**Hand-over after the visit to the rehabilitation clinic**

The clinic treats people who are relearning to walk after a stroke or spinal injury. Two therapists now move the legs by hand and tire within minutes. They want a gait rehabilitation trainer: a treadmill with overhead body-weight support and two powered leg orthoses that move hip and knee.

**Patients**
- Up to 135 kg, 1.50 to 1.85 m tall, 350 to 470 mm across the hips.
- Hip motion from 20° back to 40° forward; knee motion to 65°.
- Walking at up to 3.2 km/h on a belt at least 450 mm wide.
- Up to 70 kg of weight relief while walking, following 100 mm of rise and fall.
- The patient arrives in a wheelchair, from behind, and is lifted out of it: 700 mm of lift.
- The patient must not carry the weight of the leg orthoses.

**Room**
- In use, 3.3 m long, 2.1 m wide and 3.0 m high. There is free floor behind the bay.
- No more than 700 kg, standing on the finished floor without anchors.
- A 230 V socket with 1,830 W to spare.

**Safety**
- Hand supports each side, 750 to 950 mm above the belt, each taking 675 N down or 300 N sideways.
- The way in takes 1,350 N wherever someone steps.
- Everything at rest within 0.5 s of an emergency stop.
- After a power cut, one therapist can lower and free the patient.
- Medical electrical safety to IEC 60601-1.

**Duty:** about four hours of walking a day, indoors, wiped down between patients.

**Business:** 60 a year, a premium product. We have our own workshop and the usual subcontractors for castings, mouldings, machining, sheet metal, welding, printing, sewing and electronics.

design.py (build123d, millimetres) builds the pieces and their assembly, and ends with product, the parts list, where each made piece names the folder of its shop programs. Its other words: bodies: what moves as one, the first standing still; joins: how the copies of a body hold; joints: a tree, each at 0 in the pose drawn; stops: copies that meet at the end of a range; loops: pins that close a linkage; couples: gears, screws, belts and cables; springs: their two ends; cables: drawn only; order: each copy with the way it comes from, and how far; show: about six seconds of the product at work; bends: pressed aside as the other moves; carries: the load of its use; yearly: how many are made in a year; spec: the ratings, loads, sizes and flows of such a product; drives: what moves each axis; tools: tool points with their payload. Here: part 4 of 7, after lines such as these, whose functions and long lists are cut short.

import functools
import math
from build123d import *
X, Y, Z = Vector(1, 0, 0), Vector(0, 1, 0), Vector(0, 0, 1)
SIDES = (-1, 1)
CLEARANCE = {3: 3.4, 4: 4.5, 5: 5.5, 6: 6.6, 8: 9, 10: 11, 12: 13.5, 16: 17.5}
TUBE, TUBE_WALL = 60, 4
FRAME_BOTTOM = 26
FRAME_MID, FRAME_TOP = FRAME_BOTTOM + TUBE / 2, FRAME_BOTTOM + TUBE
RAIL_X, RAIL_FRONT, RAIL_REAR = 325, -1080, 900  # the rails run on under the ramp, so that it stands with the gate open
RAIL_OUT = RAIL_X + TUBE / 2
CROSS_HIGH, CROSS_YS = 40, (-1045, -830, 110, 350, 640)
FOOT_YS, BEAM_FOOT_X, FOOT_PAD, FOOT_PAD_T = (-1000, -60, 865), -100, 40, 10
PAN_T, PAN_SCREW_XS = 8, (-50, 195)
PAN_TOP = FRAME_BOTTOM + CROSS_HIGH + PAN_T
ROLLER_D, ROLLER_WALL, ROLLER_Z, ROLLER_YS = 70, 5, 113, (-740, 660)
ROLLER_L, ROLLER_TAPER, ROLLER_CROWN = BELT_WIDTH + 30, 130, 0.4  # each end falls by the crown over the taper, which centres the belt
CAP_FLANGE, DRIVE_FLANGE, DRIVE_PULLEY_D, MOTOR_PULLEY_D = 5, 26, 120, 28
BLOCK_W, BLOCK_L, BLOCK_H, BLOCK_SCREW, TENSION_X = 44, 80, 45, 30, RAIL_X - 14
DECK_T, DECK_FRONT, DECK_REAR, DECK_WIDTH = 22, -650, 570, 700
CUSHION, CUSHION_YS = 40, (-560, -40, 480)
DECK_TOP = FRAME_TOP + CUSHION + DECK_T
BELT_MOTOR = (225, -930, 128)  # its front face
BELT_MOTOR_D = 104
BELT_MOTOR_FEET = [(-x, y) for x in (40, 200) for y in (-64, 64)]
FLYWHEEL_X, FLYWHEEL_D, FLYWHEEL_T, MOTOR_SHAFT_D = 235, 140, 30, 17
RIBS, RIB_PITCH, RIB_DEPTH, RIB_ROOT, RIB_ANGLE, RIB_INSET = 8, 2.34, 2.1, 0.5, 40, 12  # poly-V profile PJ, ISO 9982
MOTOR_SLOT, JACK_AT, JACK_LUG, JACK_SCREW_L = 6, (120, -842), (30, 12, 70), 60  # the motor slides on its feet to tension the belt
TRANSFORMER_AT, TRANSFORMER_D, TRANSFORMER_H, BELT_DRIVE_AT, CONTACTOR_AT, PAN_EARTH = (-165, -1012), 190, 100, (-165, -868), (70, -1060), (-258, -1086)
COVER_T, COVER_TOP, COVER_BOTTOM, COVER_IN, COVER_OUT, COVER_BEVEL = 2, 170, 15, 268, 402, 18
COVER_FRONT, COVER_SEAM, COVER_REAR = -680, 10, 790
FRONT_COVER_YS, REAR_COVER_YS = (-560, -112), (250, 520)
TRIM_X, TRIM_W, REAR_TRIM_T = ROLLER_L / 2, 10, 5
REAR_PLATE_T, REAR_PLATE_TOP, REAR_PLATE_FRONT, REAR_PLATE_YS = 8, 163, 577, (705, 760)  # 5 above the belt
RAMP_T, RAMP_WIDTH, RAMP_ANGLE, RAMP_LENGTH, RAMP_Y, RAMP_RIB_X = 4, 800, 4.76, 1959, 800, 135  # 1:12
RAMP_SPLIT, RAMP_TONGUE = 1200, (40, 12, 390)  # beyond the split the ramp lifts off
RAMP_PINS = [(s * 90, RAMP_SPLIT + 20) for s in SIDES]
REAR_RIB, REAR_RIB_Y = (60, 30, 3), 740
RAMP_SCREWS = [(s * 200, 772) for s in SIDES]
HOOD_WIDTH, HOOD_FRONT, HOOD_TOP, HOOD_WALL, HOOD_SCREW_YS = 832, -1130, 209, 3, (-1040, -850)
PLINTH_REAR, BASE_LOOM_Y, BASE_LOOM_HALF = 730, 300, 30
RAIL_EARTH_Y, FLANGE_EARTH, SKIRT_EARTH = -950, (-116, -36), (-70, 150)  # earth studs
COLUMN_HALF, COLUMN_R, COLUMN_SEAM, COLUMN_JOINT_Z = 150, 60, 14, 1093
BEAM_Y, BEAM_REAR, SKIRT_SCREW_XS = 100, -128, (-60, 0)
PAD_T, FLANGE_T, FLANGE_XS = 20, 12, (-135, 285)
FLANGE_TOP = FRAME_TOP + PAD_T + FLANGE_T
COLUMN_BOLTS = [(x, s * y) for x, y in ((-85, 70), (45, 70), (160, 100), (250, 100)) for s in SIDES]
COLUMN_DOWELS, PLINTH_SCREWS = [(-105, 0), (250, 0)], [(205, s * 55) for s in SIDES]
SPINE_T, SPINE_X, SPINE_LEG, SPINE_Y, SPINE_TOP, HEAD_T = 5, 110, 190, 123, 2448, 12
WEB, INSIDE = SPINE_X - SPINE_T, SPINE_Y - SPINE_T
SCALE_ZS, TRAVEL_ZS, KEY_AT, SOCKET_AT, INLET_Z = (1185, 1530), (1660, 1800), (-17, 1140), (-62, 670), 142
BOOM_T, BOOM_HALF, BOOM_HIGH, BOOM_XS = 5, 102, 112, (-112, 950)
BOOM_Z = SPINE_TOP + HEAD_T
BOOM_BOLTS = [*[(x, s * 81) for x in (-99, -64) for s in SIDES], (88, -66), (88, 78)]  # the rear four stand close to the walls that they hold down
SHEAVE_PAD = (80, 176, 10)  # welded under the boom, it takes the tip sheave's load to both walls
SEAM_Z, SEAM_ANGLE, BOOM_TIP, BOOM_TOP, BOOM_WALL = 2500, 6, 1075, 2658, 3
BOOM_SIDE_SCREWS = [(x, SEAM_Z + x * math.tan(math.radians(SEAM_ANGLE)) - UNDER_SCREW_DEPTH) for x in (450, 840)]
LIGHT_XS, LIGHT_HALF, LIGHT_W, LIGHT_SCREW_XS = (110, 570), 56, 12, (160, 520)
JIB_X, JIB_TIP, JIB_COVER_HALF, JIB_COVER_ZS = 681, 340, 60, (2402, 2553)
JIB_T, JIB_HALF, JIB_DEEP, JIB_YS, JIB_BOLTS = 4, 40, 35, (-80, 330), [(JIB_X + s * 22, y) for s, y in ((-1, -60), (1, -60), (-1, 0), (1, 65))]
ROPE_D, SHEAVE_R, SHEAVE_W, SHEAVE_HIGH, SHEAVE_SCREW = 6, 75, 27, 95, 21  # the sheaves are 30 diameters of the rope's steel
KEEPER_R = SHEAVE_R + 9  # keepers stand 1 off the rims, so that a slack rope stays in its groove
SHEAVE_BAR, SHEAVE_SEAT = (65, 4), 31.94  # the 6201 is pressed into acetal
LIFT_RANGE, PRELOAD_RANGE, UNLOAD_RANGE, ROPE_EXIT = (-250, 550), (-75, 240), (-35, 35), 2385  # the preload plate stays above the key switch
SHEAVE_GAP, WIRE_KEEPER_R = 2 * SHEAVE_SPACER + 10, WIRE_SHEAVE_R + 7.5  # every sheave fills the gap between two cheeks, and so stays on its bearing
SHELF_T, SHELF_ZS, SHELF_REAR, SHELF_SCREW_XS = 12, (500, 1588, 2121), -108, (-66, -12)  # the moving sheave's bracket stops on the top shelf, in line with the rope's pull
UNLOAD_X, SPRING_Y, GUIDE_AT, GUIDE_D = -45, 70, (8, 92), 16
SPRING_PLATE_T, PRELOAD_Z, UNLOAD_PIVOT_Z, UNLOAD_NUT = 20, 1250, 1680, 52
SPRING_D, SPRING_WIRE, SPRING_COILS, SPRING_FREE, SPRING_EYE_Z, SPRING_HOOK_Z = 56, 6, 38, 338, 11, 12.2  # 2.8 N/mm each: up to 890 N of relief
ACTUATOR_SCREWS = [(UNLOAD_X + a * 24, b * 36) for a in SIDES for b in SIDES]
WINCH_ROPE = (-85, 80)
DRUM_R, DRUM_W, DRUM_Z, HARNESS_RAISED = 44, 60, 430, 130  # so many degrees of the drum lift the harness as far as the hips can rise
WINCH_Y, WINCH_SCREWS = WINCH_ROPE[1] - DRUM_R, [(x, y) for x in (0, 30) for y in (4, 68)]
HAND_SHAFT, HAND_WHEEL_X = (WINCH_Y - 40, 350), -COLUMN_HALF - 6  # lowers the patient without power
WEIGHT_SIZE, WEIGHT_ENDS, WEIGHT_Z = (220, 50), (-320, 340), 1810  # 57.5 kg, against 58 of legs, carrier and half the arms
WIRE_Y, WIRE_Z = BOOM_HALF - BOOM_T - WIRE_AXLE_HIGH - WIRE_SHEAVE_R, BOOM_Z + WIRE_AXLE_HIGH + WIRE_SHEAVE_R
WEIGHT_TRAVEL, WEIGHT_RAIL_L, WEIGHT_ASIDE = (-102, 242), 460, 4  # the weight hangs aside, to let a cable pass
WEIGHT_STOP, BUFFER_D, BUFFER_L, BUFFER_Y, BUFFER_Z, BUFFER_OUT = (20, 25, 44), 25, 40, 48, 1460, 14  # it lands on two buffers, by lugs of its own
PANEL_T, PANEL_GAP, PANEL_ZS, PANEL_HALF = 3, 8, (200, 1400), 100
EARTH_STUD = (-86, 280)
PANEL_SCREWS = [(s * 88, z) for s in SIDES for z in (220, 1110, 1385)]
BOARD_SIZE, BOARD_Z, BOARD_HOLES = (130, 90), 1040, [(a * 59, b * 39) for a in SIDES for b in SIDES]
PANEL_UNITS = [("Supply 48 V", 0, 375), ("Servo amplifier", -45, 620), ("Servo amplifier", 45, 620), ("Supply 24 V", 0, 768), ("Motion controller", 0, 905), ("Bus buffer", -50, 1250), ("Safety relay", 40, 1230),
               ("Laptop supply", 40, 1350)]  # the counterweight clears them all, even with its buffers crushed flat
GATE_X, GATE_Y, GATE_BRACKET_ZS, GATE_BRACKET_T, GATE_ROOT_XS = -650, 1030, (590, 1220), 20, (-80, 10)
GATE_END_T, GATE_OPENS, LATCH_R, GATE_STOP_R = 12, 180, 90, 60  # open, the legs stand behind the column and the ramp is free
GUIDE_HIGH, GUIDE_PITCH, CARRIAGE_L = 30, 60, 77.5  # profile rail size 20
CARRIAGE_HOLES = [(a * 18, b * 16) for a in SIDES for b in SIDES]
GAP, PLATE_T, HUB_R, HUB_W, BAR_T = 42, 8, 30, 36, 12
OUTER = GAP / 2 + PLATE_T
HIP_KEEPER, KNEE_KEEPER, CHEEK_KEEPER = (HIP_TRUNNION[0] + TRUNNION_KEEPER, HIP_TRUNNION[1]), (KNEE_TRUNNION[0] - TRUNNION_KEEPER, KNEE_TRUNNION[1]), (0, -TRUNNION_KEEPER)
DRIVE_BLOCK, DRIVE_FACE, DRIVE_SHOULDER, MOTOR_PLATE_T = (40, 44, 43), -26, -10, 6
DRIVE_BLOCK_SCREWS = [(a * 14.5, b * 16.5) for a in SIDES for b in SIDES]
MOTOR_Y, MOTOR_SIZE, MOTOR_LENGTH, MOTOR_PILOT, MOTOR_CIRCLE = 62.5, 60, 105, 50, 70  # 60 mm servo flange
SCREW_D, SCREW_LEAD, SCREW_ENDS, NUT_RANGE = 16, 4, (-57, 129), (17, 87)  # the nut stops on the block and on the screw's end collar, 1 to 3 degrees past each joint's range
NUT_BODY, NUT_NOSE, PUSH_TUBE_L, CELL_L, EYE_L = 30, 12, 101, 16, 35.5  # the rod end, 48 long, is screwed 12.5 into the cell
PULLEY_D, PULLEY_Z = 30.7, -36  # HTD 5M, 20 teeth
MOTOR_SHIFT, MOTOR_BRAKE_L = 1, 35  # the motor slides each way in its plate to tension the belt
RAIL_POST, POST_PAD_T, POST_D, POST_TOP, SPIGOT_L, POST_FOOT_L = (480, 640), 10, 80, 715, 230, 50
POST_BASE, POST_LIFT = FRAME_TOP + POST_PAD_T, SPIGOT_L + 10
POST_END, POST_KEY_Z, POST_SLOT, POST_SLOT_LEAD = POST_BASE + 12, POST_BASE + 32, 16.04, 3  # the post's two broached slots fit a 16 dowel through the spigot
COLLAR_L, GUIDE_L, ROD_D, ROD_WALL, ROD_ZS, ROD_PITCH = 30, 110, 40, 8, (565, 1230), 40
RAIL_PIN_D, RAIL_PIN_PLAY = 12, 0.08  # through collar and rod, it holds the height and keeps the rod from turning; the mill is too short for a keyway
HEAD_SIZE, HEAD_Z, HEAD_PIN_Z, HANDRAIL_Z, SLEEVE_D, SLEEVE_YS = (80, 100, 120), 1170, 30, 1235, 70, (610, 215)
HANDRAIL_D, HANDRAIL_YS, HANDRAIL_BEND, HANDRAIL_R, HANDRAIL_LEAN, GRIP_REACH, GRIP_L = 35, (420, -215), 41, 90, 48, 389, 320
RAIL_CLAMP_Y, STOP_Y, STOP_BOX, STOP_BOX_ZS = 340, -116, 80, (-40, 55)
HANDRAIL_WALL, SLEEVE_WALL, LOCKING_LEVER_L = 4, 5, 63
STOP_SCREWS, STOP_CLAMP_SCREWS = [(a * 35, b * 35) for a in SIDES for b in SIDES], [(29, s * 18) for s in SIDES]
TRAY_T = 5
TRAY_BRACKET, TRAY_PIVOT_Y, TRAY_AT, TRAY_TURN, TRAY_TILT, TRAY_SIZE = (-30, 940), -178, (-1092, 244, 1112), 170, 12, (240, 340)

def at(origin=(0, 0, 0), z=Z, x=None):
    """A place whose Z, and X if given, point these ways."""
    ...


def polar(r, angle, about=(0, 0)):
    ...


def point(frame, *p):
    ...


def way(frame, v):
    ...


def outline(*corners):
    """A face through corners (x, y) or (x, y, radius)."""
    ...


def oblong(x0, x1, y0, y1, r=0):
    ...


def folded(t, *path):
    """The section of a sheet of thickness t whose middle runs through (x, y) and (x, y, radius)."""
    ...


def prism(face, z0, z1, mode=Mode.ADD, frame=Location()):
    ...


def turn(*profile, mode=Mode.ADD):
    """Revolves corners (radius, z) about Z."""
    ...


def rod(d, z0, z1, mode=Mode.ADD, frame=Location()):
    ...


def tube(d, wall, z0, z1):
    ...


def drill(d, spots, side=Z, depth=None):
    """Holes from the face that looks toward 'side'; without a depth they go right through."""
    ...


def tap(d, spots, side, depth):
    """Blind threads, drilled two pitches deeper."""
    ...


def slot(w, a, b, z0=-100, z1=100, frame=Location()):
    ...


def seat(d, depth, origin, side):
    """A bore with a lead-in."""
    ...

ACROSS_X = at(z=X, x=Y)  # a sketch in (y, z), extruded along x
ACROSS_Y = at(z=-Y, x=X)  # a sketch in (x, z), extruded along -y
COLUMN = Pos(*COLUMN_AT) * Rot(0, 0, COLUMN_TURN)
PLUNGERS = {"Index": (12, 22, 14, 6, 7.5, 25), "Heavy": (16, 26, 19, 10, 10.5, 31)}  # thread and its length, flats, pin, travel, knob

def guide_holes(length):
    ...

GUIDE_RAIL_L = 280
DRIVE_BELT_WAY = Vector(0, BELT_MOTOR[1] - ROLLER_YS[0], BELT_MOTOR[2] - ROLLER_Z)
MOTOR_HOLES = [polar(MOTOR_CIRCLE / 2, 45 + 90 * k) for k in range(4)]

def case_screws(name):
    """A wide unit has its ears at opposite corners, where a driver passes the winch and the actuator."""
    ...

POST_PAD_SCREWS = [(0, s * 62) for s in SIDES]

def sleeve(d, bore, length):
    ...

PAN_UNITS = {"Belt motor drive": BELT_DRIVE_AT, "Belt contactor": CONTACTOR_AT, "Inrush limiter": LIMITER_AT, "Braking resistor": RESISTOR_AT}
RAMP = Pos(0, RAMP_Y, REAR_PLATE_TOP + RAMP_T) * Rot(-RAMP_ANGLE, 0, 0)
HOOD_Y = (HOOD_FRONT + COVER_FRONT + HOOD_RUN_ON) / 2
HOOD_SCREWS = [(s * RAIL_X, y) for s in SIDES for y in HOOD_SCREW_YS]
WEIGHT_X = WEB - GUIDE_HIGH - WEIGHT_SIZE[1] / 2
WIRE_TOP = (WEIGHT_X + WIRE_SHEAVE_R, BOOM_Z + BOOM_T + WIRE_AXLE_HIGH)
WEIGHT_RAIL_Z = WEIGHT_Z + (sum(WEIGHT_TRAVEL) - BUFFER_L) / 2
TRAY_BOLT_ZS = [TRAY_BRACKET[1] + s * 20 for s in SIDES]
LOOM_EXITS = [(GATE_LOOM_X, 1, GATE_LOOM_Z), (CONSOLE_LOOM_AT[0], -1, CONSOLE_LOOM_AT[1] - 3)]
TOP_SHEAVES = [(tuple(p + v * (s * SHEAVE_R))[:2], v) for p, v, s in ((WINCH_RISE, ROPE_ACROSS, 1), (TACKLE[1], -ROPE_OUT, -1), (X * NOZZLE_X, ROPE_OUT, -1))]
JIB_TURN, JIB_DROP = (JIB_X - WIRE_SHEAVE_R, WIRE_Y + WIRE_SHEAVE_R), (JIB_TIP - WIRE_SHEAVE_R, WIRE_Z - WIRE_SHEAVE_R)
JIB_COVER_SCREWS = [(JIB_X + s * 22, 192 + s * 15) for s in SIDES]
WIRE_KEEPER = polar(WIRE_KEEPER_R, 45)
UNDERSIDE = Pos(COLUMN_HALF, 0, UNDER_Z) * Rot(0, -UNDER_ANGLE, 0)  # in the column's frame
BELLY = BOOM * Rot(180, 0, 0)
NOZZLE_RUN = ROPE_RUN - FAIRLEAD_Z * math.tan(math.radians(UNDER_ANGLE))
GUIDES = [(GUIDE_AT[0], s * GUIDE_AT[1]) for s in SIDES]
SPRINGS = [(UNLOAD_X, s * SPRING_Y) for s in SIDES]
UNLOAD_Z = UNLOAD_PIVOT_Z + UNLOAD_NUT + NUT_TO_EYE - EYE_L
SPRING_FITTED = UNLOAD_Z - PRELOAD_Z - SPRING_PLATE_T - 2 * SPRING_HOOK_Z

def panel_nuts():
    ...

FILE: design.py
def make_motor_plate():
    narrow, half = DRIVE_BLOCK[0] / 2, MOTOR_SIZE / 2
    side = [(narrow, -DRIVE_BLOCK[1] / 2, 3), (narrow, MOTOR_Y - half - 2, 1.5), (half + 1, MOTOR_Y - half - 2, 3), (half + 1, MOTOR_Y + half + 3, 4)]
    with BuildPart() as plate:
        prism(outline(*side, *[(-x, y, r) for x, y, r in side[::-1]]), 0, MOTOR_PLATE_T)
        drill(24, [(0, 0)])
        for w, (x, y) in [(MOTOR_PILOT + 0.3, (0, 0))] + [(CLEARANCE[5], hole) for hole in MOTOR_HOLES]:
            slot(w, (x, MOTOR_Y + y - MOTOR_SHIFT), (x, MOTOR_Y + y + MOTOR_SHIFT))
        drill(CLEARANCE[4], DRIVE_BLOCK_SCREWS)
    return plate.part


def make_push_tube():
    with BuildPart() as part:
        turn((0, 0), (15.5, 0), (16, 0.5), (16, PUSH_TUBE_L - 24), (13, PUSH_TUBE_L - 14), (13, PUSH_TUBE_L - 0.5), (12.5, PUSH_TUBE_L), (0, PUSH_TUBE_L))
        drill(26, [(0, 0, 0)], -Z, NUT_NOSE + 2)  # M26 x 1.5 for the nut's nose
        drill(24.5, [(0, 0, 0)], -Z, NUT_NOSE + 6)
        drill(21, [(0, 0, 0)], -Z, PUSH_TUBE_L - 13)
        drill(10, [(0, 0)])
    return part.part


# ---------------------------------------------------------------- Handrails and console

POST_LEVER_Z = COVER_TOP + 26
POST_SLOT_SIDE = [(POST_SLOT / 2 + POST_SLOT_LEAD, POST_END - 20), (POST_SLOT / 2 + POST_SLOT_LEAD, POST_END), (POST_SLOT / 2, POST_END + 2 * POST_SLOT_LEAD), (POST_SLOT / 2, POST_KEY_Z + 8, POST_SLOT / 2)]
POST_SLOT_FACE = outline(*POST_SLOT_SIDE, *[(-y, *rest) for y, *rest in POST_SLOT_SIDE[::-1]])


def make_rail_post():
    with BuildPart() as post:
        tube(POST_D, 2, POST_END, POST_TOP)
        prism(POST_SLOT_FACE, -POST_D, POST_D, Mode.SUBTRACT, ACROSS_X)
        drill(7, [(0, POST_D / 2, POST_LEVER_Z)], Y, 4)
    return post.part


def make_post_foot():
    r = POST_D / 2 + 0.1
    with BuildPart() as foot:
        turn((r, 0), (54, 0), (54, 3), (47, 12, 14), (47, POST_FOOT_L - 14, 20), (r + 1.5, POST_FOOT_L), (r, POST_FOOT_L))
        drill(6, [(0, 47, POST_LEVER_Z - COVER_TOP - 0.5)], Y, 10)
    return foot.part

def make_post_guide():
    r, bore = POST_D / 2 - 2.1, ROD_D / 2 + 0.1
    with BuildPart() as guide:
        turn((bore, -GUIDE_L), (r - 1, -GUIDE_L), (r, 1 - GUIDE_L), (r, 0), (POST_D / 2, 0), (POST_D / 2, COLLAR_L - 3), (POST_D / 2 - 3, COLLAR_L), (bore + 0.5, COLLAR_L), (bore, COLLAR_L - 0.5))
        drill(RAIL_PIN_D, [(0, 0, COLLAR_L / 2)], X)
    return guide.part


ROD_STOP_Z = POST_TOP - GUIDE_L - 5


def make_post_rod():
    first = POST_TOP + COLLAR_L / 2
    with BuildPart() as part:
        tube(ROD_D, ROD_WALL, *ROD_ZS)
        drill(RAIL_PIN_D, [(0, 0, first + k * ROD_PITCH) for k in range(11)], X)
        drill(6, [(0, ROD_D / 2, ROD_STOP_Z)], Y, ROD_D / 2)
        drill(10, [(0, 0, HEAD_Z + HEAD_PIN_Z)], X)
    return part.part


HEAD_REAR, SLEEVE_SEAT = 25, 45


def make_rail_head():
    """The rod's axis is Z; the sleeve leaves toward -Y."""
    w, deep, high = HEAD_SIZE
    with BuildPart() as head:
        prism(oblong(-w / 2, w / 2, 0, high, 5), -HEAD_REAR, deep - HEAD_REAR, frame=ACROSS_Y)
        seat(ROD_D + 0.1, ROD_ZS[1] - HEAD_Z, (0, 0, 0), -Z)
        seat(SLEEVE_D + 0.1, SLEEVE_SEAT, (0, HEAD_REAR - deep, HANDRAIL_Z - HEAD_Z), -Y)
        drill(10, [(0, 0, HEAD_PIN_Z)], X)
    return head.part


def make_head_cap():
    w, deep, _ = HEAD_SIZE
    with BuildPart() as cap:
        prism(oblong(6 - w / 2, w / 2 - 6, HEAD_REAR - deep + 5, HEAD_REAR - 5, 8), 0, 3)
    return cap.part


def make_rail_sleeve():
    with BuildPart() as part:
        tube(SLEEVE_D, SLEEVE_WALL, 0, SLEEVE_YS[0] - SLEEVE_YS[1])
        drill(11, [(0, -SLEEVE_D / 2, SLEEVE_YS[0] - RAIL_CLAMP_Y)], -Y, 8)
    return part.part


def make_rail_bush():
    with BuildPart() as bush:
        sleeve(SLEEVE_D - 2 * SLEEVE_WALL - 0.2, HANDRAIL_D + 0.2, 40)
        drill(10.2, [(0, -SLEEVE_D / 2, 20)], -Y, SLEEVE_D / 2)
        drill(10, [(0, SLEEVE_D / 2, 20)], Y, SLEEVE_D / 2)
    return bush.part


def make_sleeve_collar():
    r, bore = SLEEVE_D / 2, HANDRAIL_D / 2 + 0.1
    with BuildPart() as collar:
        turn((bore, -20), (r - SLEEVE_WALL - 1, -20), (r - SLEEVE_WALL - 0.1, -19), (r - SLEEVE_WALL - 0.1, 0), (r, 0), (r, 30, 60), (r - 5, 60, 60), (r - 5, 96), (r - 7, 98), (bore, 98))
    return collar.part


HANDRAIL_RUN = HANDRAIL_YS[0] - HANDRAIL_YS[1]
GRIP_WAY = Vector(math.sin(math.radians(HANDRAIL_BEND)), 0, math.cos(math.radians(HANDRAIL_BEND)))


def make_handrail():
    """Runs along Z and bends toward X."""
    with BuildPart() as rail:
        with BuildLine() as path:
            FilletPolyline((0, 0, 0), Z * HANDRAIL_RUN, Z * HANDRAIL_RUN + GRIP_WAY * GRIP_REACH, radius=HANDRAIL_R)
        with BuildSketch():
            Circle(HANDRAIL_D / 2)
            Circle(HANDRAIL_D / 2 - HANDRAIL_WALL, mode=Mode.SUBTRACT)
        sweep(path=path.wire())
        for s in SIDES:  # a row of reach settings for the left side, and one for the right
            out = Vector(*polar(1, 180 + s * HANDRAIL_LEAN))
            drill(10.2, [out * (HANDRAIL_D / 2) + Z * (HANDRAIL_YS[0] - RAIL_CLAMP_Y + k * 30) for k in (-1, 0, 1)], out, HANDRAIL_D)
    return rail.part


def make_grip():
    with BuildPart() as grip:
        tube(HANDRAIL_D + 7, 3.5, 0, GRIP_L)
    return grip.part


def make_grip_cap():
    r = HANDRAIL_D / 2
    with BuildPart() as cap:
        turn((0, -14), (r - HANDRAIL_WALL - 1, -14), (r - HANDRAIL_WALL - 0.1, -13), (r - HANDRAIL_WALL - 0.1, 0), (r + 3.5, 0), (r + 3.5, 9, 8), (0, 9))
    return cap.part


STOP_SLIT, STOP_POCKET = 2, oblong(-25, 25, -34, 34, 9)


def make_stop_box():
    half, (bottom, top) = STOP_BOX / 2, STOP_BOX_ZS
    with BuildPart() as box:
        prism(oblong(-half, half, -half, half, 6), bottom, top)
        drill(HANDRAIL_D + 0.05, [(0, 0, 0)], Y)
        prism(oblong(0, 50, -50, 50), -STOP_SLIT / 2, STOP_SLIT / 2, Mode.SUBTRACT)
        drill(CLEARANCE[6], [(x, y, bottom) for x, y in STOP_CLAMP_SCREWS], -Z, -bottom)
        tap(6, [(x, y, STOP_SLIT / 2) for x, y in STOP_CLAMP_SCREWS], -Z, 13)
        prism(STOP_POCKET, 23, top, Mode.SUBTRACT)
        tap(4, [(x, y, top) for x, y in STOP_SCREWS], Z, 10)
        drill(7, [(0, half, 36)], Y, 7)
    return box.part


TRAY_BRACKET_L = 80


def make_tray_bracket():
    """Z runs out from the column, Y up."""
    with BuildPart() as bracket:
        prism(oblong(-25, 25, -35, 35), 0, TRAY_BRACKET_L)
        drill(CLEARANCE[8], [(s * 15, z - TRAY_BRACKET[1]) for s, z in zip(SIDES, TRAY_BOLT_ZS)])
        tap(10, [(0, 35, -TRAY_PIVOT_Y - SPINE_Y)], Y, 22)
    return bracket.part


TRAY_PIVOT = point(COLUMN, TRAY_BRACKET[0], TRAY_PIVOT_Y, TRAY_BRACKET[1] + 35)
TRAY_WAY = Vector(TRAY_AT[0] - TRAY_PIVOT.X, TRAY_AT[1] - TRAY_PIVOT.Y)
TRAY_ARM_ROOT, TRAY_ARM_TIP = 30, (55, 85)


def make_tray_arm():
    reach, (low, high) = TRAY_WAY.length, TRAY_ARM_TIP
    with BuildPart() as arm:
        prism(outline((-16, 0, 3), (34, 0, 40), (reach - 70, low, 200), (reach + 18, low, 3), (reach + 18, high, 3), (reach - 80, high, 260), (22, TRAY_ARM_ROOT, 20), (-16, TRAY_ARM_ROOT, 3)), -10, 10)
        drill(CLEARANCE[10], [(0, 0, 0)], Y)
        drill(CLEARANCE[8], [(reach, 0, 0)], Y)
    return arm.part


TRAY_POST_L = TRAY_AT[2] - TRAY_PIVOT.Z - TRAY_ARM_TIP[1]
TRAY_TOP = Pos(0, 0, TRAY_POST_L) * Rot(0, TRAY_TILT, 0)


def make_tray_post():
    with BuildPart() as post:
        rod(40, 0, TRAY_POST_L + 10)
        split(bisect_by=Plane(TRAY_TOP), keep=Keep.BOTTOM)
        tap(8, [(0, 0, 0)], -Z, 19)
        tap(5, [point(TRAY_TOP, 0, s * 12, 0) for s in SIDES], way(TRAY_TOP, Z), 14)
    return post.part


HANDSET_LIP = Pos(-65, TRAY_SIZE[1] / 2 + 6, 33) * Rot(0, -TRAY_TILT, 0)  # its edge is level


def make_tray():
    deep, wide = TRAY_SIZE[0] / 2, TRAY_SIZE[1] / 2
    with BuildPart() as part:
        prism(folded(TRAY_T, (-deep, TRAY_T / 2), (deep, TRAY_T / 2, 2 * TRAY_T), (deep, 30)), -wide + 10, wide - 10, frame=ACROSS_Y)
        prism(folded(TRAY_T, (0, TRAY_T / 2), (wide + 6, TRAY_T / 2, 2 * TRAY_T), (wide + 6, 45)), -100, -30, frame=ACROSS_X)
        prism(oblong(-60, 60, -10, 10), 0, 30, Mode.SUBTRACT, HANDSET_LIP)
        with Locations(*[(0, s * 12, TRAY_T) for s in SIDES]):
            CounterSinkHole(CLEARANCE[5] / 2, 5.6, counter_sink_angle=90)
    return part.part

# ---------------------------------------------------------------- Assembly

PLACES, BODIES = {}, {"frame": []}
GROUPS, ORDER, JOINS, JOINTS, STOPS, LOOPS, COUPLES, SPRUNG, BENDS, DRIVES, TOOLS, CABLES = ([] for _ in range(12))
FRAMES, NAMED, RAIL_LOADS, EARTHS = {}, {}, [], []


def xyz(v):
    return [round(c, 4) for c in Vector(v)]


def copies(piece, part):
    return [place * part for place in PLACES[piece]]


class Bench:
    """Places copies on one body, in one frame, and notes the order in which they go in."""

    def __init__(self, body, frame=Location(), steps=ORDER):
        self.body, self.frame, self.steps = body, frame, steps

    def on(self, body=None, where=Location()):
        return Bench(body or self.body, self.frame * where, self.steps)

    def aside(self, body=None, where=Location()):
        return Bench(body or self.body, self.frame * where, [])

    def place(self, piece, where=Location(), **joins):
        PLACES.setdefault(piece, []).append(self.frame * where)
        copy = f"{piece}-{len(PLACES[piece])}"
        BODIES.setdefault(self.body, []).append(copy)
        JOINS.extend([copy, other, kind] for kind, others in joins.items() for other in ([others] if isinstance(others, str) else others))
        return copy

    def step(self, put, side, travel, **more):
        """'side' is the way they come from, or a list of moves outward."""
        moves = {"path": [xyz(way(self.frame, v)) for v in side]} if isinstance(side, list) else {"in_place": side} if isinstance(side, str) else {"from": xyz(way(self.frame, Vector(side).normalized())), "travel": travel}
        self.steps.append({"put": put, **moves, **more})

    def put(self, piece, where=Location(), side=Z, travel=100, **joins):
        copy = self.place(piece, where, **joins)
        self.step([copy], side, travel)
        return copy

    def screw(self, piece, spots, side, path=None, **more):
        """Fasteners whose heads look toward 'side'. Those in the legs, drives and weight support go in with medium thread locker."""
        put = [self.place(piece, at(p, side)) for p in spots]
        self.step(put, path or side, int(piece.split("x")[-1]) + 8 if piece[-1].isdigit() else 50, **more)
        return put

    def bring(self, group, side, travel):
        name = f"{group.body} {len(GROUPS) + 1}"
        GROUPS.append({"group": name, "steps": group.steps})
        self.step(["@" + name], side, travel)

    def joint(self, name, kind, on, axis, span=None, spot=(0, 0, 0), **more):
        """The joint by which this bench's body moves on another."""
        JOINTS.append({"name": name, "type": kind, "on": on, "moves": self.body, "at": xyz(point(self.frame, *spot)), "axis": xyz(way(self.frame, axis)), **({"range": [round(v, 2) for v in span]} if span else {}), **more})

    def bearing(self, code, where, side, inner, outer, seat_in=None):
        """Both rings, on the bodies 'inner' and 'outer'."""
        rings = [self.on(inner).place(f"Bearing {code} inner ring", where), self.on(outer).place(f"Bearing {code} outer ring", where, **({"press": seat_in} if seat_in else {}))]
        self.step(rings, side, 40)
        return rings


def stop(joint, value, *between):
    STOPS.append({"joint": joint, "at": value, "between": list(between)})


def plunger(bench, name, where, size, wall=None):
    """An index plunger whose thread ends at the origin of 'where'. On a wall that is thinner than the thread is long, it seats on a spacer."""
    here = bench.on(None, where)
    if wall:
        here.put(f"{size} plunger spacer", Pos(0, 0, wall), Z, 20)
    body, pin = here.place(f"{size} plunger body"), here.on(name).place(f"{size} plunger pin")
    here.step([body, pin], Z, 50)
    here.on(name).joint(name, "slide", bench.body, Z, (0, PLUNGERS[size][4]), holds_by=[pin, body])
    return pin, {name: PLUNGERS[size][4]}


def pivot_axle(bench, side, piece="Joint axle", proud=0.0):
    """Through both plates along 'side', with its cap on the far one."""
    bench.put(piece, at(side * -OUTER, side), -side, 80)
    bench.put("Axle cap", at(side * (OUTER + proud), side), side, 20)
    bench.screw("Cap screw M8x16", [side * (OUTER + proud + 4)], side)


def rivet_nuts(bench, size, spots, wall):
    for spot in spots:
        bench.put(f"Rivet nut {size}", Pos(*spot), Z, 20, crimp=wall)


def earth_stud(bench, fastener="Cap screw M5x12"):
    bench.put("Earth washer", Location(), Z, 20)
    bench.put("Earth lug", Pos(0, 0, 0.6), Z, 20)
    bench.put("Earth washer", Pos(0, 0, 1.4), Z, 20)
    bench.screw(fastener, [(0, 0, 2)], Z)
    EARTHS.append(bench.frame)


def build_base(base):
    along = at(z=Y, x=-X)
    rails = [base.put("Base rail", Pos(s * RAIL_X, 0, FRAME_MID) * along) for s in SIDES]
    members = [base.put("Cross member", Pos(0, y, FRAME_BOTTOM + CROSS_HIGH / 2) * ACROSS_X, weld=rails) for y in CROSS_YS]
    column = base.on(None, COLUMN)
    beams = [column.put(piece, Pos(0, s * BEAM_Y, FRAME_MID) * ACROSS_X, weld=rails[0]) for s, piece in zip(SIDES, ("Front beam", "Rear beam"))]
    NAMED["pad"] = column.put("Column pad", Pos(0, 0, FRAME_TOP), weld=beams)
    for s, rail in zip(SIDES, rails):
        outrigger = base.put("Post outrigger", at((0, RAIL_POST[1], FRAME_MID), X * s, Y * s), weld=rail)
        pad = base.put("Post pad", Pos(s * RAIL_POST[0], RAIL_POST[1], FRAME_TOP), weld=outrigger)
        NAMED["spigot", s] = base.put("Post spigot", Pos(s * RAIL_POST[0], RAIL_POST[1], POST_BASE), weld=pad)
        for y in FRONT_COVER_YS + REAR_COVER_YS:
            base.put("Cover boss", at((s * RAIL_OUT, y, FRAME_MID), X * s), X * s, 30, weld=rail)
        base.put("Dowel 16x90", at((s * RAIL_POST[0] - 45, RAIL_POST[1], POST_KEY_Z), X), X * s, 100, press=NAMED["spigot", s])
    feet = [(Pos(s * RAIL_X, y), rail) for s, rail in zip(SIDES, rails) for y in FOOT_YS] + [(COLUMN * Pos(BEAM_FOOT_X, s * BEAM_Y), beam) for s, beam in zip(SIDES, beams)]
    for spot, member in feet:
        base.put("Foot pad", spot * Pos(0, 0, FRAME_BOTTOM - FOOT_PAD_T), -Z, 10, weld=member)
        base.put("Levelling foot", spot, -Z, 40)
    for s, rail in zip(SIDES, rails):
        rivet_nuts(base, "M8x14", [(s * RAIL_X, y, FRAME_TOP) for y in CUSHION_YS + tuple(y + k * BLOCK_SCREW for y in ROLLER_YS for k in SIDES)], rail)
    for y, member in zip(CROSS_YS[:2], members):
        rivet_nuts(base, "M6x12", [(x, y, FRAME_BOTTOM + CROSS_HIGH) for x in PAN_SCREW_XS], member)


def build_roller(bench, y, body, caps):
    """Z runs along the axle, and X along the belt."""
    roller = bench.aside(body, at((0, y, ROLLER_Z), X, Y))
    drum, ends = roller.put("Roller tube"), []
    for s, piece in zip(SIDES, caps):
        end = roller.on(None, at((0, 0, s * ROLLER_L / 2), Z * s))
        ends.append(end.put(piece, glue=drum))
        end.bearing("6004", Pos(0, 0, CAP_FLANGE - 12), Z, "frame", body, ends[-1])
        if s < 0:
            roller.on("frame").put("Roller distance tube", Location(), Z, 550)
    roller.on("frame").put("Roller axle", Location(), Z, 700)
    for s in SIDES:
        roller.on("frame").put("Roller spacer", at((0, 0, s * (ROLLER_L / 2 + CAP_FLANGE)), Z * s), Z * s)
    bench.bring(roller, X, 700)
    return roller, drum, ends[1]


def build_treadmill(base):
    lug_y = JACK_AT[1] + JACK_LUG[1] / 2
    pan = base.aside()
    pan.put("Jack lug", Pos(JACK_AT[0], lug_y, PAN_TOP), weld=pan.put("Motor pan", Pos(0, 0, PAN_TOP - PAN_T)))
    base.bring(pan, Z, 100)
    base.screw("Cap screw M6x20", [(x, y, PAN_TOP) for x in PAN_SCREW_XS for y in CROSS_YS[:2]], Z)
    NAMED["transformer"] = base.put("Isolating transformer", Pos(*TRANSFORMER_AT, PAN_TOP))
    base.screw("Cap screw M8x110", [(*TRANSFORMER_AT, PAN_TOP + TRANSFORMER_H)], Z)
    earth_stud(base.on(None, Pos(*PAN_EARTH, PAN_TOP) * Rot(0, 0, 180)))
    earth_stud(base.on(None, Pos(-RAIL_X, RAIL_EARTH_Y, FRAME_TOP) * Rot(0, 0, 90)))
    for name, spot in PAN_UNITS.items():
        FRAMES[name] = mount_case(base, name, Pos(*spot, PAN_TOP) * Rot(0, 0, 90), "Cap screw M5x8")
    motor = base.aside(None, Pos(*BELT_MOTOR))
    rotor = motor.on("belt motor")
    pair = [motor.place("Belt motor"), rotor.place("Belt motor shaft")]
    motor.step(pair, Z, 100)
    hub = rotor.on(None, at((FLYWHEEL_X - BELT_MOTOR[0], 0, 0), X, Z))
    flywheel = hub.put("Flywheel")
    hub.screw("Set screw M6x12", [(MOTOR_SHAFT_D / 2 + 11, 0, FLYWHEEL_T - 5)], X)
    rotor.joint("belt motor", "hinge", "frame", X)
    base.bring(motor, Z, 200)
    base.screw("Cap screw M8x16", [(BELT_MOTOR[0] + x, BELT_MOTOR[1] + y, PAN_TOP + 6) for x, y in BELT_MOTOR_FEET], Z)
    jack = base.aside()  # pushes the motor forward until each strand of the belt pulls 320 N; then its feet are tightened
    jack.screw("Jack screw", [(JACK_AT[0], BELT_MOTOR[1] + BELT_MOTOR_D / 2 + JACK_SCREW_L, BELT_MOTOR[2])], Y)
    jack.put("Jack nut", at((JACK_AT[0], JACK_AT[1] + JACK_LUG[1], BELT_MOTOR[2]), Y), -Y, 60)
    base.bring(jack, Y, 60)

    cushions = [(s * RAIL_X, y, FRAME_TOP) for s in SIDES for y in CUSHION_YS]
    base.screw("Deck cushion", cushions, Z)
    track = base.aside()
    deck = NAMED["deck"] = track.put("Deck", Pos(0, 0, DECK_TOP - DECK_T))
    belt = NAMED["belt"] = track.put("Running belt", at((0, ROLLER_YS[0], ROLLER_Z), X, Y), X, 700)
    front, front_tube, pulley = build_roller(track, ROLLER_YS[0], "front roller", ("Roller cap", "Roller pulley"))
    rear, rear_tube, _ = build_roller(track, ROLLER_YS[1], "rear roller", ("Roller cap", "Roller cap"))
    base.bring(track, Z, 300)
    drive_belt = base.put("Roller drive belt", at((ROLLER_L / 2 + DRIVE_FLANGE - RIB_INSET, ROLLER_YS[0], ROLLER_Z), X, DRIVE_BELT_WAY), "wound")
    base.screw("Button screw M8x30", [(x, y, DECK_TOP) for x, y, _ in cushions], Z)
    for end, y in zip(SIDES, ROLLER_YS):
        for s in SIDES:
            base.put("Axle block", at((s * RAIL_X, y, FRAME_TOP), X * s, Y * s), X * s, 60)
        base.screw("Cap screw M8x50", [(s * TENSION_X, y + end * BLOCK_L / 2, ROLLER_Z) for s in SIDES], Y * end)
        base.screw("Cap screw M8x60", [(s * RAIL_X, y + k * BLOCK_SCREW, FRAME_TOP + BLOCK_H) for s in SIDES for k in SIDES], Z)
    for s in SIDES:
        base.put("Belt trim", at((s * TRIM_X + (s - 1) * TRIM_W / 2, DECK_FRONT, DECK_TOP), X, Y), glue=deck)
    front.joint("belt", "hinge", "frame", -Z)
    rear.joint("rear roller", "hinge", "frame", -Z)
    COUPLES.append({"follows": "belt motor", "drive": "belt", "between": [flywheel, pulley], "belt": drive_belt})
    COUPLES.append({"follows": "rear roller", "drive": "belt", "between": [rear_tube, front_tube], "belt": belt})
    DRIVES.append({"joint": "belt", "by": pair, "rated": 14, "peak": 28, "speed": 1450, "brake": False})  # 3.2 km/h


def mount_case(bench, name, where, screw):
    case = bench.on(None, where)
    case.put(name)
    case.screw(screw, [(x, y, 2) for x, y in case_screws(name)], Z)
    return case.frame


def cover_screws(bench, spots, side, earthed=False, screw="Button screw M5x10"):
    """A steel cover is earthed through its first screw, whose serrated washer cuts the paint."""
    if earthed:
        bench.put("Earth washer", at(spots[0], side), side, 20)
        spots = [Vector(spots[0]) + side * 0.6, *spots[1:]]
    bench.screw(screw, spots, side)


def build_base_covers(base):
    step = base.aside()
    plate = NAMED["step"] = step.put("Rear plate", at((0, 0, REAR_PLATE_TOP), Y, X))
    step.put("Rear rib", Pos(0, REAR_RIB_Y, REAR_PLATE_TOP - REAR_PLATE_T - REAR_RIB[1] / 2) * ACROSS_X, -Z, 120, weld=plate)
    base.bring(step, Z, 150)
    base.put("Rear trim", Pos(0, REAR_PLATE_FRONT, REAR_PLATE_TOP - REAR_PLATE_T) * ACROSS_Y, glue=plate)  # on the edge, below the tread
    for s in SIDES:
        cover_screws(base, [(s * (RAIL_OUT + REAR_PLATE_T), y, FRAME_MID) for y in REAR_PLATE_YS], X * s, screw="Cap screw M5x16")
        base.put("Front side cover", at((0, COVER_FRONT if s < 0 else COVER_SEAM - 2, 0), Y * -s, X * s), Z, 200)
        rear = base.aside()
        cover = rear.put("Right side cover" if s < 0 else "Left side cover", at((0, COVER_SEAM if s < 0 else COVER_REAR, 0), Y * -s, X * s))
        rear.put("Cover end", at((0, COVER_REAR - COVER_T * (s < 0), 0), Y * -s, X * s), Y, 30, weld=cover)
        if s < 0:
            rear.put("Edge guard", Pos(COVER_T / 2 - COVER_OUT, BASE_LOOM_Y) * ACROSS_X, -Z, 90, glue=cover)
        base.bring(rear, Z, 330)
        for ys in (FRONT_COVER_YS, REAR_COVER_YS):
            cover_screws(base, [(s * COVER_OUT, y, FRAME_MID) for y in ys], X * s, True)
    base.screw("Standoff M5x120", [(x, y, FRAME_TOP) for x, y in HOOD_SCREWS], Z)
    hood = base.aside()
    shell = hood.put("Motor hood", Pos(0, HOOD_Y, COVER_BOTTOM))
    hood.put("Hood guard", Pos(0, COVER_FRONT - 1) * ACROSS_Y, -Z, 220, glue=shell)
    base.bring(hood, Z, 220)
    cover_screws(base, [(x, y, HOOD_TOP) for x, y in HOOD_SCREWS], Z)
    ramp = base.aside()
    tread = NAMED["ramp"] = ramp.put("Ramp", RAMP)
    tongue = ramp.put("Ramp tongue", RAMP, -Z, 200, weld=tread)
    for s in SIDES:
        ramp.put("Ramp rib", Pos(s * RAMP_RIB_X - RAMP_T / 2, 0) * ACROSS_X, -Z, 200, weld=[tread, tongue])
    for x, y in RAMP_PINS:
        ramp.put("Dowel 10x30", RAMP * Pos(x, y, -30.5), way(RAMP, Z), 40, press=tongue)
    base.bring(ramp, Y, 200)
    base.screw("Button screw M6x12", [(x, y, REAR_PLATE_TOP + RAMP_T) for x, y in RAMP_SCREWS], Z)
    end = base.aside("ramp end")  # lifted off while the patient walks
    flap = end.put("Ramp end", RAMP)
    for x in (-380, -RAMP_RIB_X, RAMP_RIB_X, 380):
        end.put("Ramp end rib", Pos(x - RAMP_T / 2, 0) * ACROSS_X, -Z, 100, weld=flap)
    base.bring(end, way(RAMP, Z), 100)
    end.joint("ramp end", "slide", "frame", way(RAMP, Z), (0, 50), point(RAMP, 0, RAMP_SPLIT, 0), comes_out=True)  # its weight keeps it down, on the tongue and on the floor
    stop("ramp end", 0, flap, tongue)
    post = base.on(None, Pos(*RAIL_POST))
    post.screw("Standoff M5x70", [(x, y, POST_BASE) for x, y in POST_PAD_SCREWS], Z)
    post.put("Post housing", Pos(0, 0, COVER_BOTTOM), Z, 330)
    cover_screws(post, [(x, y, COVER_TOP) for x, y in POST_PAD_SCREWS], Z)
    column = base.on(None, COLUMN)
    for s in SIDES:
        column.screw("Standoff M5x18", [(x, s * (BEAM_Y + TUBE / 2), FRAME_MID) for x in SKIRT_SCREW_XS], Y * s)
    skirt = column.aside()
    NAMED["skirt"] = skirt.put("Plinth skirt")
    skirt.screw("Button screw M5x12", [(-COLUMN_HALF, *SKIRT_EARTH)], -X)
    earth_stud(skirt.on(None, at((COVER_T - COLUMN_HALF, *SKIRT_EARTH), X, Z)), "Earth nut")
    column.bring(skirt, Z, 330)
    for s in SIDES:
        cover_screws(column, [(x, s * COLUMN_HALF, FRAME_MID) for x in SKIRT_SCREW_XS], Y * s)


def sheave_wheel(bench, name, piece, where, on):
    """A sheave with its bearing, turning about the Z of 'where'."""
    wheel = bench.aside(name, where)
    wheel.bearing("6201", Pos(0, 0, -5), Z, on, name, wheel.put(piece))
    wheel.joint(name, "hinge", on, Z)
    return wheel


def wire_cheeks(bench, where, wall, away=()):
    for z in (-SHEAVE_GAP / 2 - SHEAVE_BAR[1], SHEAVE_GAP / 2):
        bench.on(None, where).put("Wire cheek", Pos(0, 0, z), [Y * 30, *away], weld=wall)


def hang_sheave(axle, name, piece, side, pin="Cap screw M12x55", away=()):
    """A sheave with its spacers goes between two cheeks, and its pin through them along Z. 'away' is the rest of the nut's way out."""
    wheel, outside = sheave_wheel(axle, name, piece, Location(), axle.body), SHEAVE_GAP / 2 + SHEAVE_BAR[1]
    for s in SIDES:
        wheel.on(axle.body).put("Sheave spacer", at((0, 0, s * 5), Z * s), Z * s, 20)
    axle.bring(wheel, side, 180)
    axle.screw(pin, [(0, 0, -outside)], -Z, [-Z * 56])
    axle.put("Stop nut", Pos(0, 0, outside), [Z * 20, *away])


def keeper(bench, side, away=()):
    outside = SHEAVE_GAP / 2 + SHEAVE_BAR[1]
    bench.put("Keeper sleeve", Location(), side, 40)
    bench.screw("Cap screw M6x50", [(0, 0, -outside)], -Z, [-Z * 52])
    bench.put("Keeper nut", Pos(0, 0, outside), [Z * 20, *away])


def wire_sheave(bench, name, where, side=Y, nut_side=Z, away=()):
    hang_sheave(bench.on(None, where), name, "Wire sheave", side, away=away)
    keeper(bench.on(None, where * at((*WIRE_KEEPER, 0), nut_side, X)), X, away)


def sheave_block(bench, name, where, screw, *more, **pin):
    block = bench.on(None, where)
    bracket = block.put("Sheave bracket")
    block.screw(screw, [(s * SHEAVE_SCREW, 0, 4) for s in SIDES], Z)
    for piece in more:
        block.screw(piece, [(0, 0, 4)], Z)
    hang_sheave(block.on(None, at((0, 0, SHEAVE_HIGH), Y)), name, "Rope sheave", -Y, **pin)
    if not more:  # the rope runs over the top; under the moving sheave the head of the middle screw keeps it
        keeper(block.on(None, at((0, 0, SHEAVE_HIGH + KEEPER_R), Y)), X)
    return bracket


def screw_drive(bench, name, where, nut_at, pusher, servo="Servo"):
    """Builds a drive aside, on the bench's body. Its rod goes on the body 'pusher', which slides by the joint of that name."""
    drive = bench.aside(None, where)
    spindle, rotor, push = drive.on(f"{name} screw"), drive.on(f"{name} rotor", Pos(0, MOTOR_Y, DRIVE_FACE)), drive.on(pusher, Pos(0, 0, nut_at))
    back = DRIVE_FACE - MOTOR_PLATE_T
    NAMED[name, "block"] = drive.put("Drive block")
    for k in (1, 0):
        drive.bearing("7001", Pos(0, 0, DRIVE_FACE + 8 * k), -Z, spindle.body, drive.body)
    screw, ball_nut = spindle.place("Ball screw"), push.place("Ball nut")
    drive.step([screw, ball_nut], Z, 80)
    spindle.put("Screw lock nut", Pos(0, 0, DRIVE_FACE - 6), -Z, 40)
    drive.put("Motor plate", Pos(0, 0, back), -Z, 40)
    drive.screw("Cap screw M4x14", [(x, y, back) for x, y in DRIVE_BLOCK_SCREWS], -Z)
    motor = [drive.place(f"{servo} motor", Pos(0, MOTOR_Y, DRIVE_FACE)), rotor.place(f"{servo} rotor")]
    drive.step(motor, Z, 40)
    drive.screw("Cap screw M5x20", [(x, MOTOR_Y + y, DRIVE_FACE + 6) for x, y in MOTOR_HOLES], Z)
    drive.screw("Motor nut", [(x, MOTOR_Y + y, back) for x, y in MOTOR_HOLES], -Z, [-Z * 15])
    wheels = []
    for owner, piece, y, flat in ((spindle, "Screw pulley", 0, 4.5), (drive.on(rotor.body), "Motor pulley", MOTOR_Y, 6.5)):
        hub = owner.on(None, at((0, y, PULLEY_Z), -Z, X))
        wheels.append(hub.put(piece, Location(), Z, 30))
        hub.screw("Set screw M4x6", [(flat + 6, 0, 4)], X)
    belt = drive.put("Toothed belt", at((0, 0, PULLEY_Z - 14.5), Z, Y), "wound")
    push.put("Push tube", Pos(0, 0, NUT_BODY), Z, 110)
    push.put("Load cell", Pos(0, 0, NUT_BODY + PUSH_TUBE_L), Z, 20)
    spindle.joint(spindle.body, "hinge", drive.body, Z)
    rotor.joint(rotor.body, "hinge", drive.body, Z)
    COUPLES.append({"follows": spindle.body, "drive": pusher, "ratio": -360 / SCREW_LEAD, "between": [screw, ball_nut], "unit": True})
    COUPLES.append({"follows": rotor.body, "drive": spindle.body, "between": wheels[::-1], "belt": belt})
    FRAMES[drive.body, name] = drive.frame
    return drive, push, motor


def trunnions(bench, where, block):
    for s in SIDES:
        bench.on(None, where).put("Trunnion pin", at((s * (OUTER - 0.3), 0, 0), X * s), X * s, 30, press=block)


def trunnion_keeper(bench, spot, side):
    """A washer on the plate that laps over the pin's end."""
    bench.put("Trunnion washer", at(spot, side), side, 20)
    bench.screw("Button screw M5x8", [Vector(spot) + side * 1.2], side)


def build_weight_support(column):
    unit = column.aside()
    low, mid, top = [z + SHELF_T for z in SHELF_ZS]
    unit.put("Winch shelf", Pos(0, 0, SHELF_ZS[0]))
    for x, y in GUIDES:
        unit.put("Guide rod", Pos(x, y, low))
    unit.screw("Cap screw M8x25", [(x, y, SHELF_ZS[0]) for x, y in GUIDES], -Z)
    winch = unit.aside(None, Pos(0, WINCH_Y, SHELF_ZS[0]))
    shaft = winch.on("winch", at((0, 0, DRUM_Z - SHELF_ZS[0]), -X, Z))
    pair = [winch.place("Winch motor"), shaft.place("Winch shaft")]
    hand = winch.on("hand lowering", at((0, HAND_SHAFT[0] - WINCH_Y, HAND_SHAFT[1] - SHELF_ZS[0]), -X, Y))
    hand_shaft = hand.place("Winch hand shaft")
    winch.step([*pair, hand_shaft], Z, 100)
    hand.joint("hand lowering", "hinge", "frame", Z, holds_by=[hand_shaft, pair[0]])  # it runs free until it is pushed in, which lifts the brake and couples it to the worm: 6 mm of rope a turn; the clutch isn't drawn
    shaft.put("Drum key", Location(), X, 20)
    hub = shaft.on(None, Pos(0, 0, -WINCH_ROPE[0] - DRUM_W / 2))
    NAMED["drum"] = hub.put("Winch drum")
    hub.screw("Set screw M10x25", [(40.5, 0, z) for z in (18, 42)], X)
    shaft.joint("winch", "hinge", "frame", Z, [v / math.radians(DRUM_R) for v in LIFT_RANGE], after={"gate": GATE_OPENS})
    DRIVES.append({"joint": "winch", "by": pair, "rated": 80, "peak": 140, "speed": 55, "brake": True})
    unit.bring(winch, -Z, 100)
    unit.screw("Cap screw M8x25", [(x, y, low) for x, y in WINCH_SCREWS], Z)

    preload, moving = unit.on("preload", Pos(0, 0, PRELOAD_Z)), unit.on("unloading", Pos(0, 0, UNLOAD_Z))
    pair = [unit.place("Preload actuator", Pos(UNLOAD_X, 0, low)), preload.place("Preload ram", Pos(UNLOAD_X, 0))]
    unit.step(pair, -X, 200)
    unit.screw("Cap screw M6x16", [(x, y, low + 8) for x, y in ACTUATOR_SCREWS], Z)

    def spring_plate(owner, eyes, travel):
        plate = owner.aside()
        copy = plate.put("Spring plate")
        for x, y in SPRINGS:
            face = plate.on(None, at((x, y, SPRING_PLATE_T * (eyes > 0)), Z * eyes, X))
            face.put("Spring eye", Location(), Z, 40)
            face.put("Spring eye nut", at((0, 0, -SPRING_PLATE_T), -Z), -Z, 20)
        for x, y in GUIDES:
            plate.put("Guide bush", Pos(x, y, SPRING_PLATE_T), Z, 30, press=copy)
        owner.bring(plate, Z, travel)
        return copy

    spring_plate(preload, 1, 910)
    preload.screw("Cap screw M10x35", [(UNLOAD_X, 0, SPRING_PLATE_T)], Z)
    preload.joint("preload", "slide", "frame", Z, PRELOAD_RANGE, (UNLOAD_X, 0, 0))
    DRIVES.append({"joint": "preload", "by": pair, "rated": 6000, "peak": 6000, "speed": 5, "brake": True})

    shelf_unit = unit.aside()
    shelf_copy = shelf_unit.put("Middle shelf", Pos(0, 0, SHELF_ZS[1]))
    pivot = at((UNLOAD_X, 0, UNLOAD_PIVOT_Z), Z, Y)
    for s in SIDES:
        side = shelf_unit.on(None, at((UNLOAD_X, s * GAP / 2, UNLOAD_PIVOT_Z), Y * s, X * -s))
        side.put("Trunnion bush", Rot(180, 0, 0), -Z, 12, press=side.put("Drive cheek", Location(), Y, 50, weld=shelf_copy))
    drive, _, motor = screw_drive(shelf_unit, "unloading", pivot, UNLOAD_NUT, "unloading", "Braked servo")
    shelf_unit.bring(drive, -X, 150)
    trunnions(shelf_unit, pivot, NAMED["unloading", "block"])
    for s in SIDES:
        trunnion_keeper(shelf_unit, (UNLOAD_X, s * OUTER, UNLOAD_PIVOT_Z + CHEEK_KEEPER[1]), Y * s)
    unit.bring(shelf_unit, Z, 560)
    for x, y in SPRINGS:
        spring = preload.on(None, Pos(x, y, SPRING_PLATE_T + SPRING_HOOK_Z))
        coil = spring.put("Unloading spring", Location(), Z, 910)
        SPRUNG.append({"copy": coil, "from": ["preload", xyz(point(spring.frame, 0, 0, 0))], "to": ["unloading", xyz(point(spring.frame, 0, 0, SPRING_FITTED))]})
    spring_plate(moving, -1, 310)
    bracket = sheave_block(moving, "moving sheave", at((UNLOAD_X, 0, SPRING_PLATE_T), Z, -Y), "Cap screw M8x20", "Cap screw M10x35")
    strip = moving.on(None, at((UNLOAD_X, -110, SPRING_PLATE_T / 2), -Y, X))
    strip.put("Pointer strip", Location(), Z, 20)
    cover_screws(strip, [(0, 0, 3)], Z)
    moving.joint("unloading", "slide", "frame", Z, UNLOAD_RANGE, (UNLOAD_X, 0, 0))
    DRIVES.append({"joint": "unloading", "by": motor, "rated": 1700, "peak": 2800, "speed": 200, "brake": True})  # the brake closes without power and holds 3100 N
    stop("unloading", UNLOAD_RANGE[1], bracket, unit.put("Top shelf", Pos(0, 0, SHELF_ZS[2])))  # it takes the hoisted patient's weight
    unit.screw("Cap screw M8x25", [(x, y, top) for x, y in GUIDES], Z)
    column.bring(unit, -X, 260)
    for s in SIDES:
        column.screw("Cap screw M8x16", [(x, s * SPINE_Y, z + SHELF_T / 2) for x in SHELF_SCREW_XS for z in SHELF_ZS], Y * s)


def profile_rail(bench, where, carriage_body, offset, screw, length=GUIDE_RAIL_L, pieces=("Profile rail", "Carriage")):
    rail = bench.on(None, where)
    pair = [rail.place(pieces[0]), rail.on(carriage_body).place(pieces[1], Pos(offset, 0))]
    rail.step(pair, Z, 40)
    covered = [x for x in guide_holes(length) if abs(x - offset) < CARRIAGE_L / 2 + 5]
    rail.screw(screw, [(x, 0, 9) for x in guide_holes(length) if x not in covered], Z, [Z * 40])
    rail.screw(screw, [(x, 0, 9) for x in covered], Z, [Z * 40], aside={pair[1]: xyz(way(rail.frame, X * math.copysign(90, -offset)))})
    return pair

def build_column(base):
    column = base.aside(None, COLUMN)
    flange = column.put("Column flange", Pos(0, 0, FLANGE_TOP - FLANGE_T))
    spine = NAMED["spine"] = column.put("Spine", weld=flange)
    column.put("Spine head", Pos(0, 0, SPINE_TOP), weld=spine)
    doubler = column.put("Gate doubler", Pos(0, SPINE_Y + GATE_BRACKET_T) * ACROSS_Y, Y, weld=spine)
    for z in GATE_BRACKET_ZS:
        column.put("Gate bracket", COLUMN.inverse() * Pos(GATE_X, GATE_Y, z), Y, weld=doubler)
    top_stop = column.put("Weight stop", at((WEB, 0, WEIGHT_Z + WEIGHT_TRAVEL[1] + CARRIAGE_L / 2), -Y, Z), -X, 30, weld=spine)
    for s in SIDES:
        column.put("Weight stop", at((WEB, s * BUFFER_Y, BUFFER_Z), Y, -Z), -X, 30, weld=spine)
    for s, z in zip(SIDES, TRAY_BOLT_ZS):
        column.put("Weld nut", at((TRAY_BRACKET[0] + s * 15, -INSIDE, z), Y), Y, 20, weld=spine)
    for x, y in COLUMN_DOWELS:
        base.on(None, COLUMN).put("Dowel 10x30", Pos(x, y, FLANGE_TOP - 31), Z, 40, press=NAMED["pad"])
    base.bring(column, Z, 400)
    column = base.on(None, COLUMN)
    column.screw("Cap screw M16x30", [(x, y, FLANGE_TOP) for x, y in COLUMN_BOLTS[4:]], Z, [Z * 120])
    column.screw("Cap screw M16x30", [(x, y, FLANGE_TOP) for x, y in COLUMN_BOLTS[:4]], Z, [Z * 120, -X * 260])
    earth_stud(column.on(None, Pos(*FLANGE_EARTH, FLANGE_TOP) * Rot(0, 0, 90)))
    column.put("Mains inlet", at((-COLUMN_HALF, 0, INLET_Z), -X, Y), -X, 50, snap=NAMED["skirt"])

    column.screw("Standoff M5x8", [(WEB, y, z) for y, z in PANEL_SCREWS], -X)
    panel = column.aside(None, at((WEB - PANEL_GAP, 0, 0), -X, -Y))
    rivet_nuts(panel, "M5x10", [(x, z, PANEL_T) for x, z in panel_nuts()], panel.put("Electrical panel"))
    FRAMES["panel"] = panel.frame
    for k, (name, x, z) in enumerate(PANEL_UNITS):
        FRAMES["panel", k] = mount_case(panel, name, Pos(x, z, PANEL_T), "Cap screw M5x12")
    earth_stud(panel.on(None, Pos(*EARTH_STUD, PANEL_T)))
    board = panel.on(None, Pos(0, BOARD_Z, PANEL_T + 6))
    for x, y in BOARD_HOLES:
        board.put("Board spacer", Pos(x, y, -6), Z, 20)
    board.put("Interlock board", Location(), Z, 30)
    board.screw("Cap screw M3x12", [(x, y, 1.6) for x, y in BOARD_HOLES], Z)
    FRAMES["board"] = board.frame
    column.bring(panel, -X, 260)
    panel.steps = column.steps
    panel.screw("Cap screw M5x8", [(x, z, PANEL_T) for x, z in PANEL_SCREWS], Z)

    buffers = column.screw("Weight buffer", [(WEB - BUFFER_OUT, s * BUFFER_Y, BUFFER_Z) for s in SIDES], Z, [Z * 30, -X * 260])
    _, carriage = profile_rail(column, at((WEB, 0, WEIGHT_RAIL_Z), -X, Z), "counterweight", WEIGHT_Z - WEIGHT_RAIL_Z, "Cap screw M5x16", WEIGHT_RAIL_L, ("Weight rail", "Weight carriage"))
    weight = column.on("counterweight", at((WEIGHT_X, 0, WEIGHT_Z), Z, Y))
    block = weight.aside()
    slab = block.put("Counterweight")
    lugs = [block.put("Weight stop", at((s * BUFFER_Y, -WEIGHT_SIZE[1] / 2, BUFFER_Z + BUFFER_L - WEIGHT_TRAVEL[0] - WEIGHT_Z), X, Z), -Y, 30, weld=slab) for s in SIDES]
    block.screw("Eye bolt", [(WIRE_Y, 0, WEIGHT_ENDS[1])], Z)
    weight.bring(block, Y, 220)
    weight.screw("Countersunk screw M5x55", [(y, WEIGHT_SIZE[1] / 2, x) for x, y in CARRIAGE_HOLES], Y)
    weight.joint("counterweight", "slide", "frame", Z, WEIGHT_TRAVEL)
    stop("counterweight", WEIGHT_TRAVEL[0], lugs[0], buffers[0])
    stop("counterweight", WEIGHT_TRAVEL[1], carriage, top_stop)
    build_weight_support(column)
    return column


def build_boom(column):
    boom, floor = column.aside(), BOOM_Z + BOOM_T
    rise, corner, drop = at((WIRE_TOP[0], WIRE_Y, WIRE_TOP[1]), Y, -X), at((*JIB_TURN, WIRE_Z), -Z, X), at((JIB_X, *JIB_DROP), X, Y)
    steel = boom.put("Boom", Pos(0, 0, BOOM_Z))
    round_corner = [X * 110, -Z * 140]
    wire_cheeks(boom, rise, steel)
    wire_cheeks(boom, corner, steel, round_corner)
    boom.put("Sheave pad", Pos(0, 0, BOOM_Z - SHEAVE_PAD[2]), -Z, 20, weld=steel)
    wire_sheave(boom, "weight sheave", rise, nut_side=-Z)
    wire_sheave(boom, "turning sheave", corner, [Y * 45, Vector(-50, 50), -Z * 100], away=round_corner)
    column.bring(boom, Z, 60)
    column.screw("Cap screw M12x20", [(x, y, floor) for x, y in BOOM_BOLTS], Z)
    for name, (spot, along), pin in zip(("winch sheave", "root sheave", "tip sheave"), TOP_SHEAVES, ("Cap screw M12x55", "Cap screw M12x55", "Rope load pin")):
        sheave_block(column, name, at((*spot, floor), Z, along), "Cap screw M8x20", pin=pin)
    for s in SIDES:
        column.screw("Standoff M5x45", [(x, s * BOOM_HALF, z) for x, z in BOOM_SIDE_SCREWS], Y * s)
    belly = column.aside()
    cover = belly.put("Boom underside", BELLY)
    under = belly.on(None, UNDERSIDE * Rot(180, 0, 0))
    under.put("Boom light ring", glue=cover)
    rivet_nuts(under, "M5x10", [(x, 0) for x in LIGHT_SCREW_XS], cover)
    under.put("Boom light cover")
    under.screw("Button screw M5x12", [(x, 0, BOOM_WALL) for x in LIGHT_SCREW_XS], Z)
    mouth = under.aside(None, Pos(NOZZLE_RUN, 0))
    nozzle = mouth.put("Rope nozzle", glue=cover)
    mouth.put("Rope fairlead", Location(), -Z, 60, press=nozzle)
    under.bring(mouth, Z, 60)
    column.bring(belly, [-Z * 170, X * 200], 0)
    for s in SIDES:
        cover_screws(column, [(x, s * (COLUMN_HALF + 0.16), z) for x, z in BOOM_SIDE_SCREWS], Y * s)
    jib = column.aside()
    arm = jib.put("Jib")
    wire_cheeks(jib, drop, arm)
    for x, y in JIB_BOLTS:
        jib.put("Weld nut", at((x, y, BOOM_Z - JIB_T), -Z), -Z, 20, weld=arm)
    wire_sheave(jib, "jib sheave", drop)
    column.bring(jib, Y, 260)
    column.screw("Cap screw M8x20", [(x, y, floor) for x, y in JIB_BOLTS], Z)
    column.screw("Standoff M5x90", [(x, y, BOOM_Z) for x, y in JIB_COVER_SCREWS], Z)
    column.put("Jib cover", Location(), Y, 260)
    cover_screws(column, [(x, y, JIB_COVER_ZS[1]) for x, y in JIB_COVER_SCREWS], Z)


def grommets(column, piece, half, wall):
    for x, s, z in LOOM_EXITS:
        column.put(piece, at((x, s * half, z), Y * s), Y * s, 30, snap=wall)
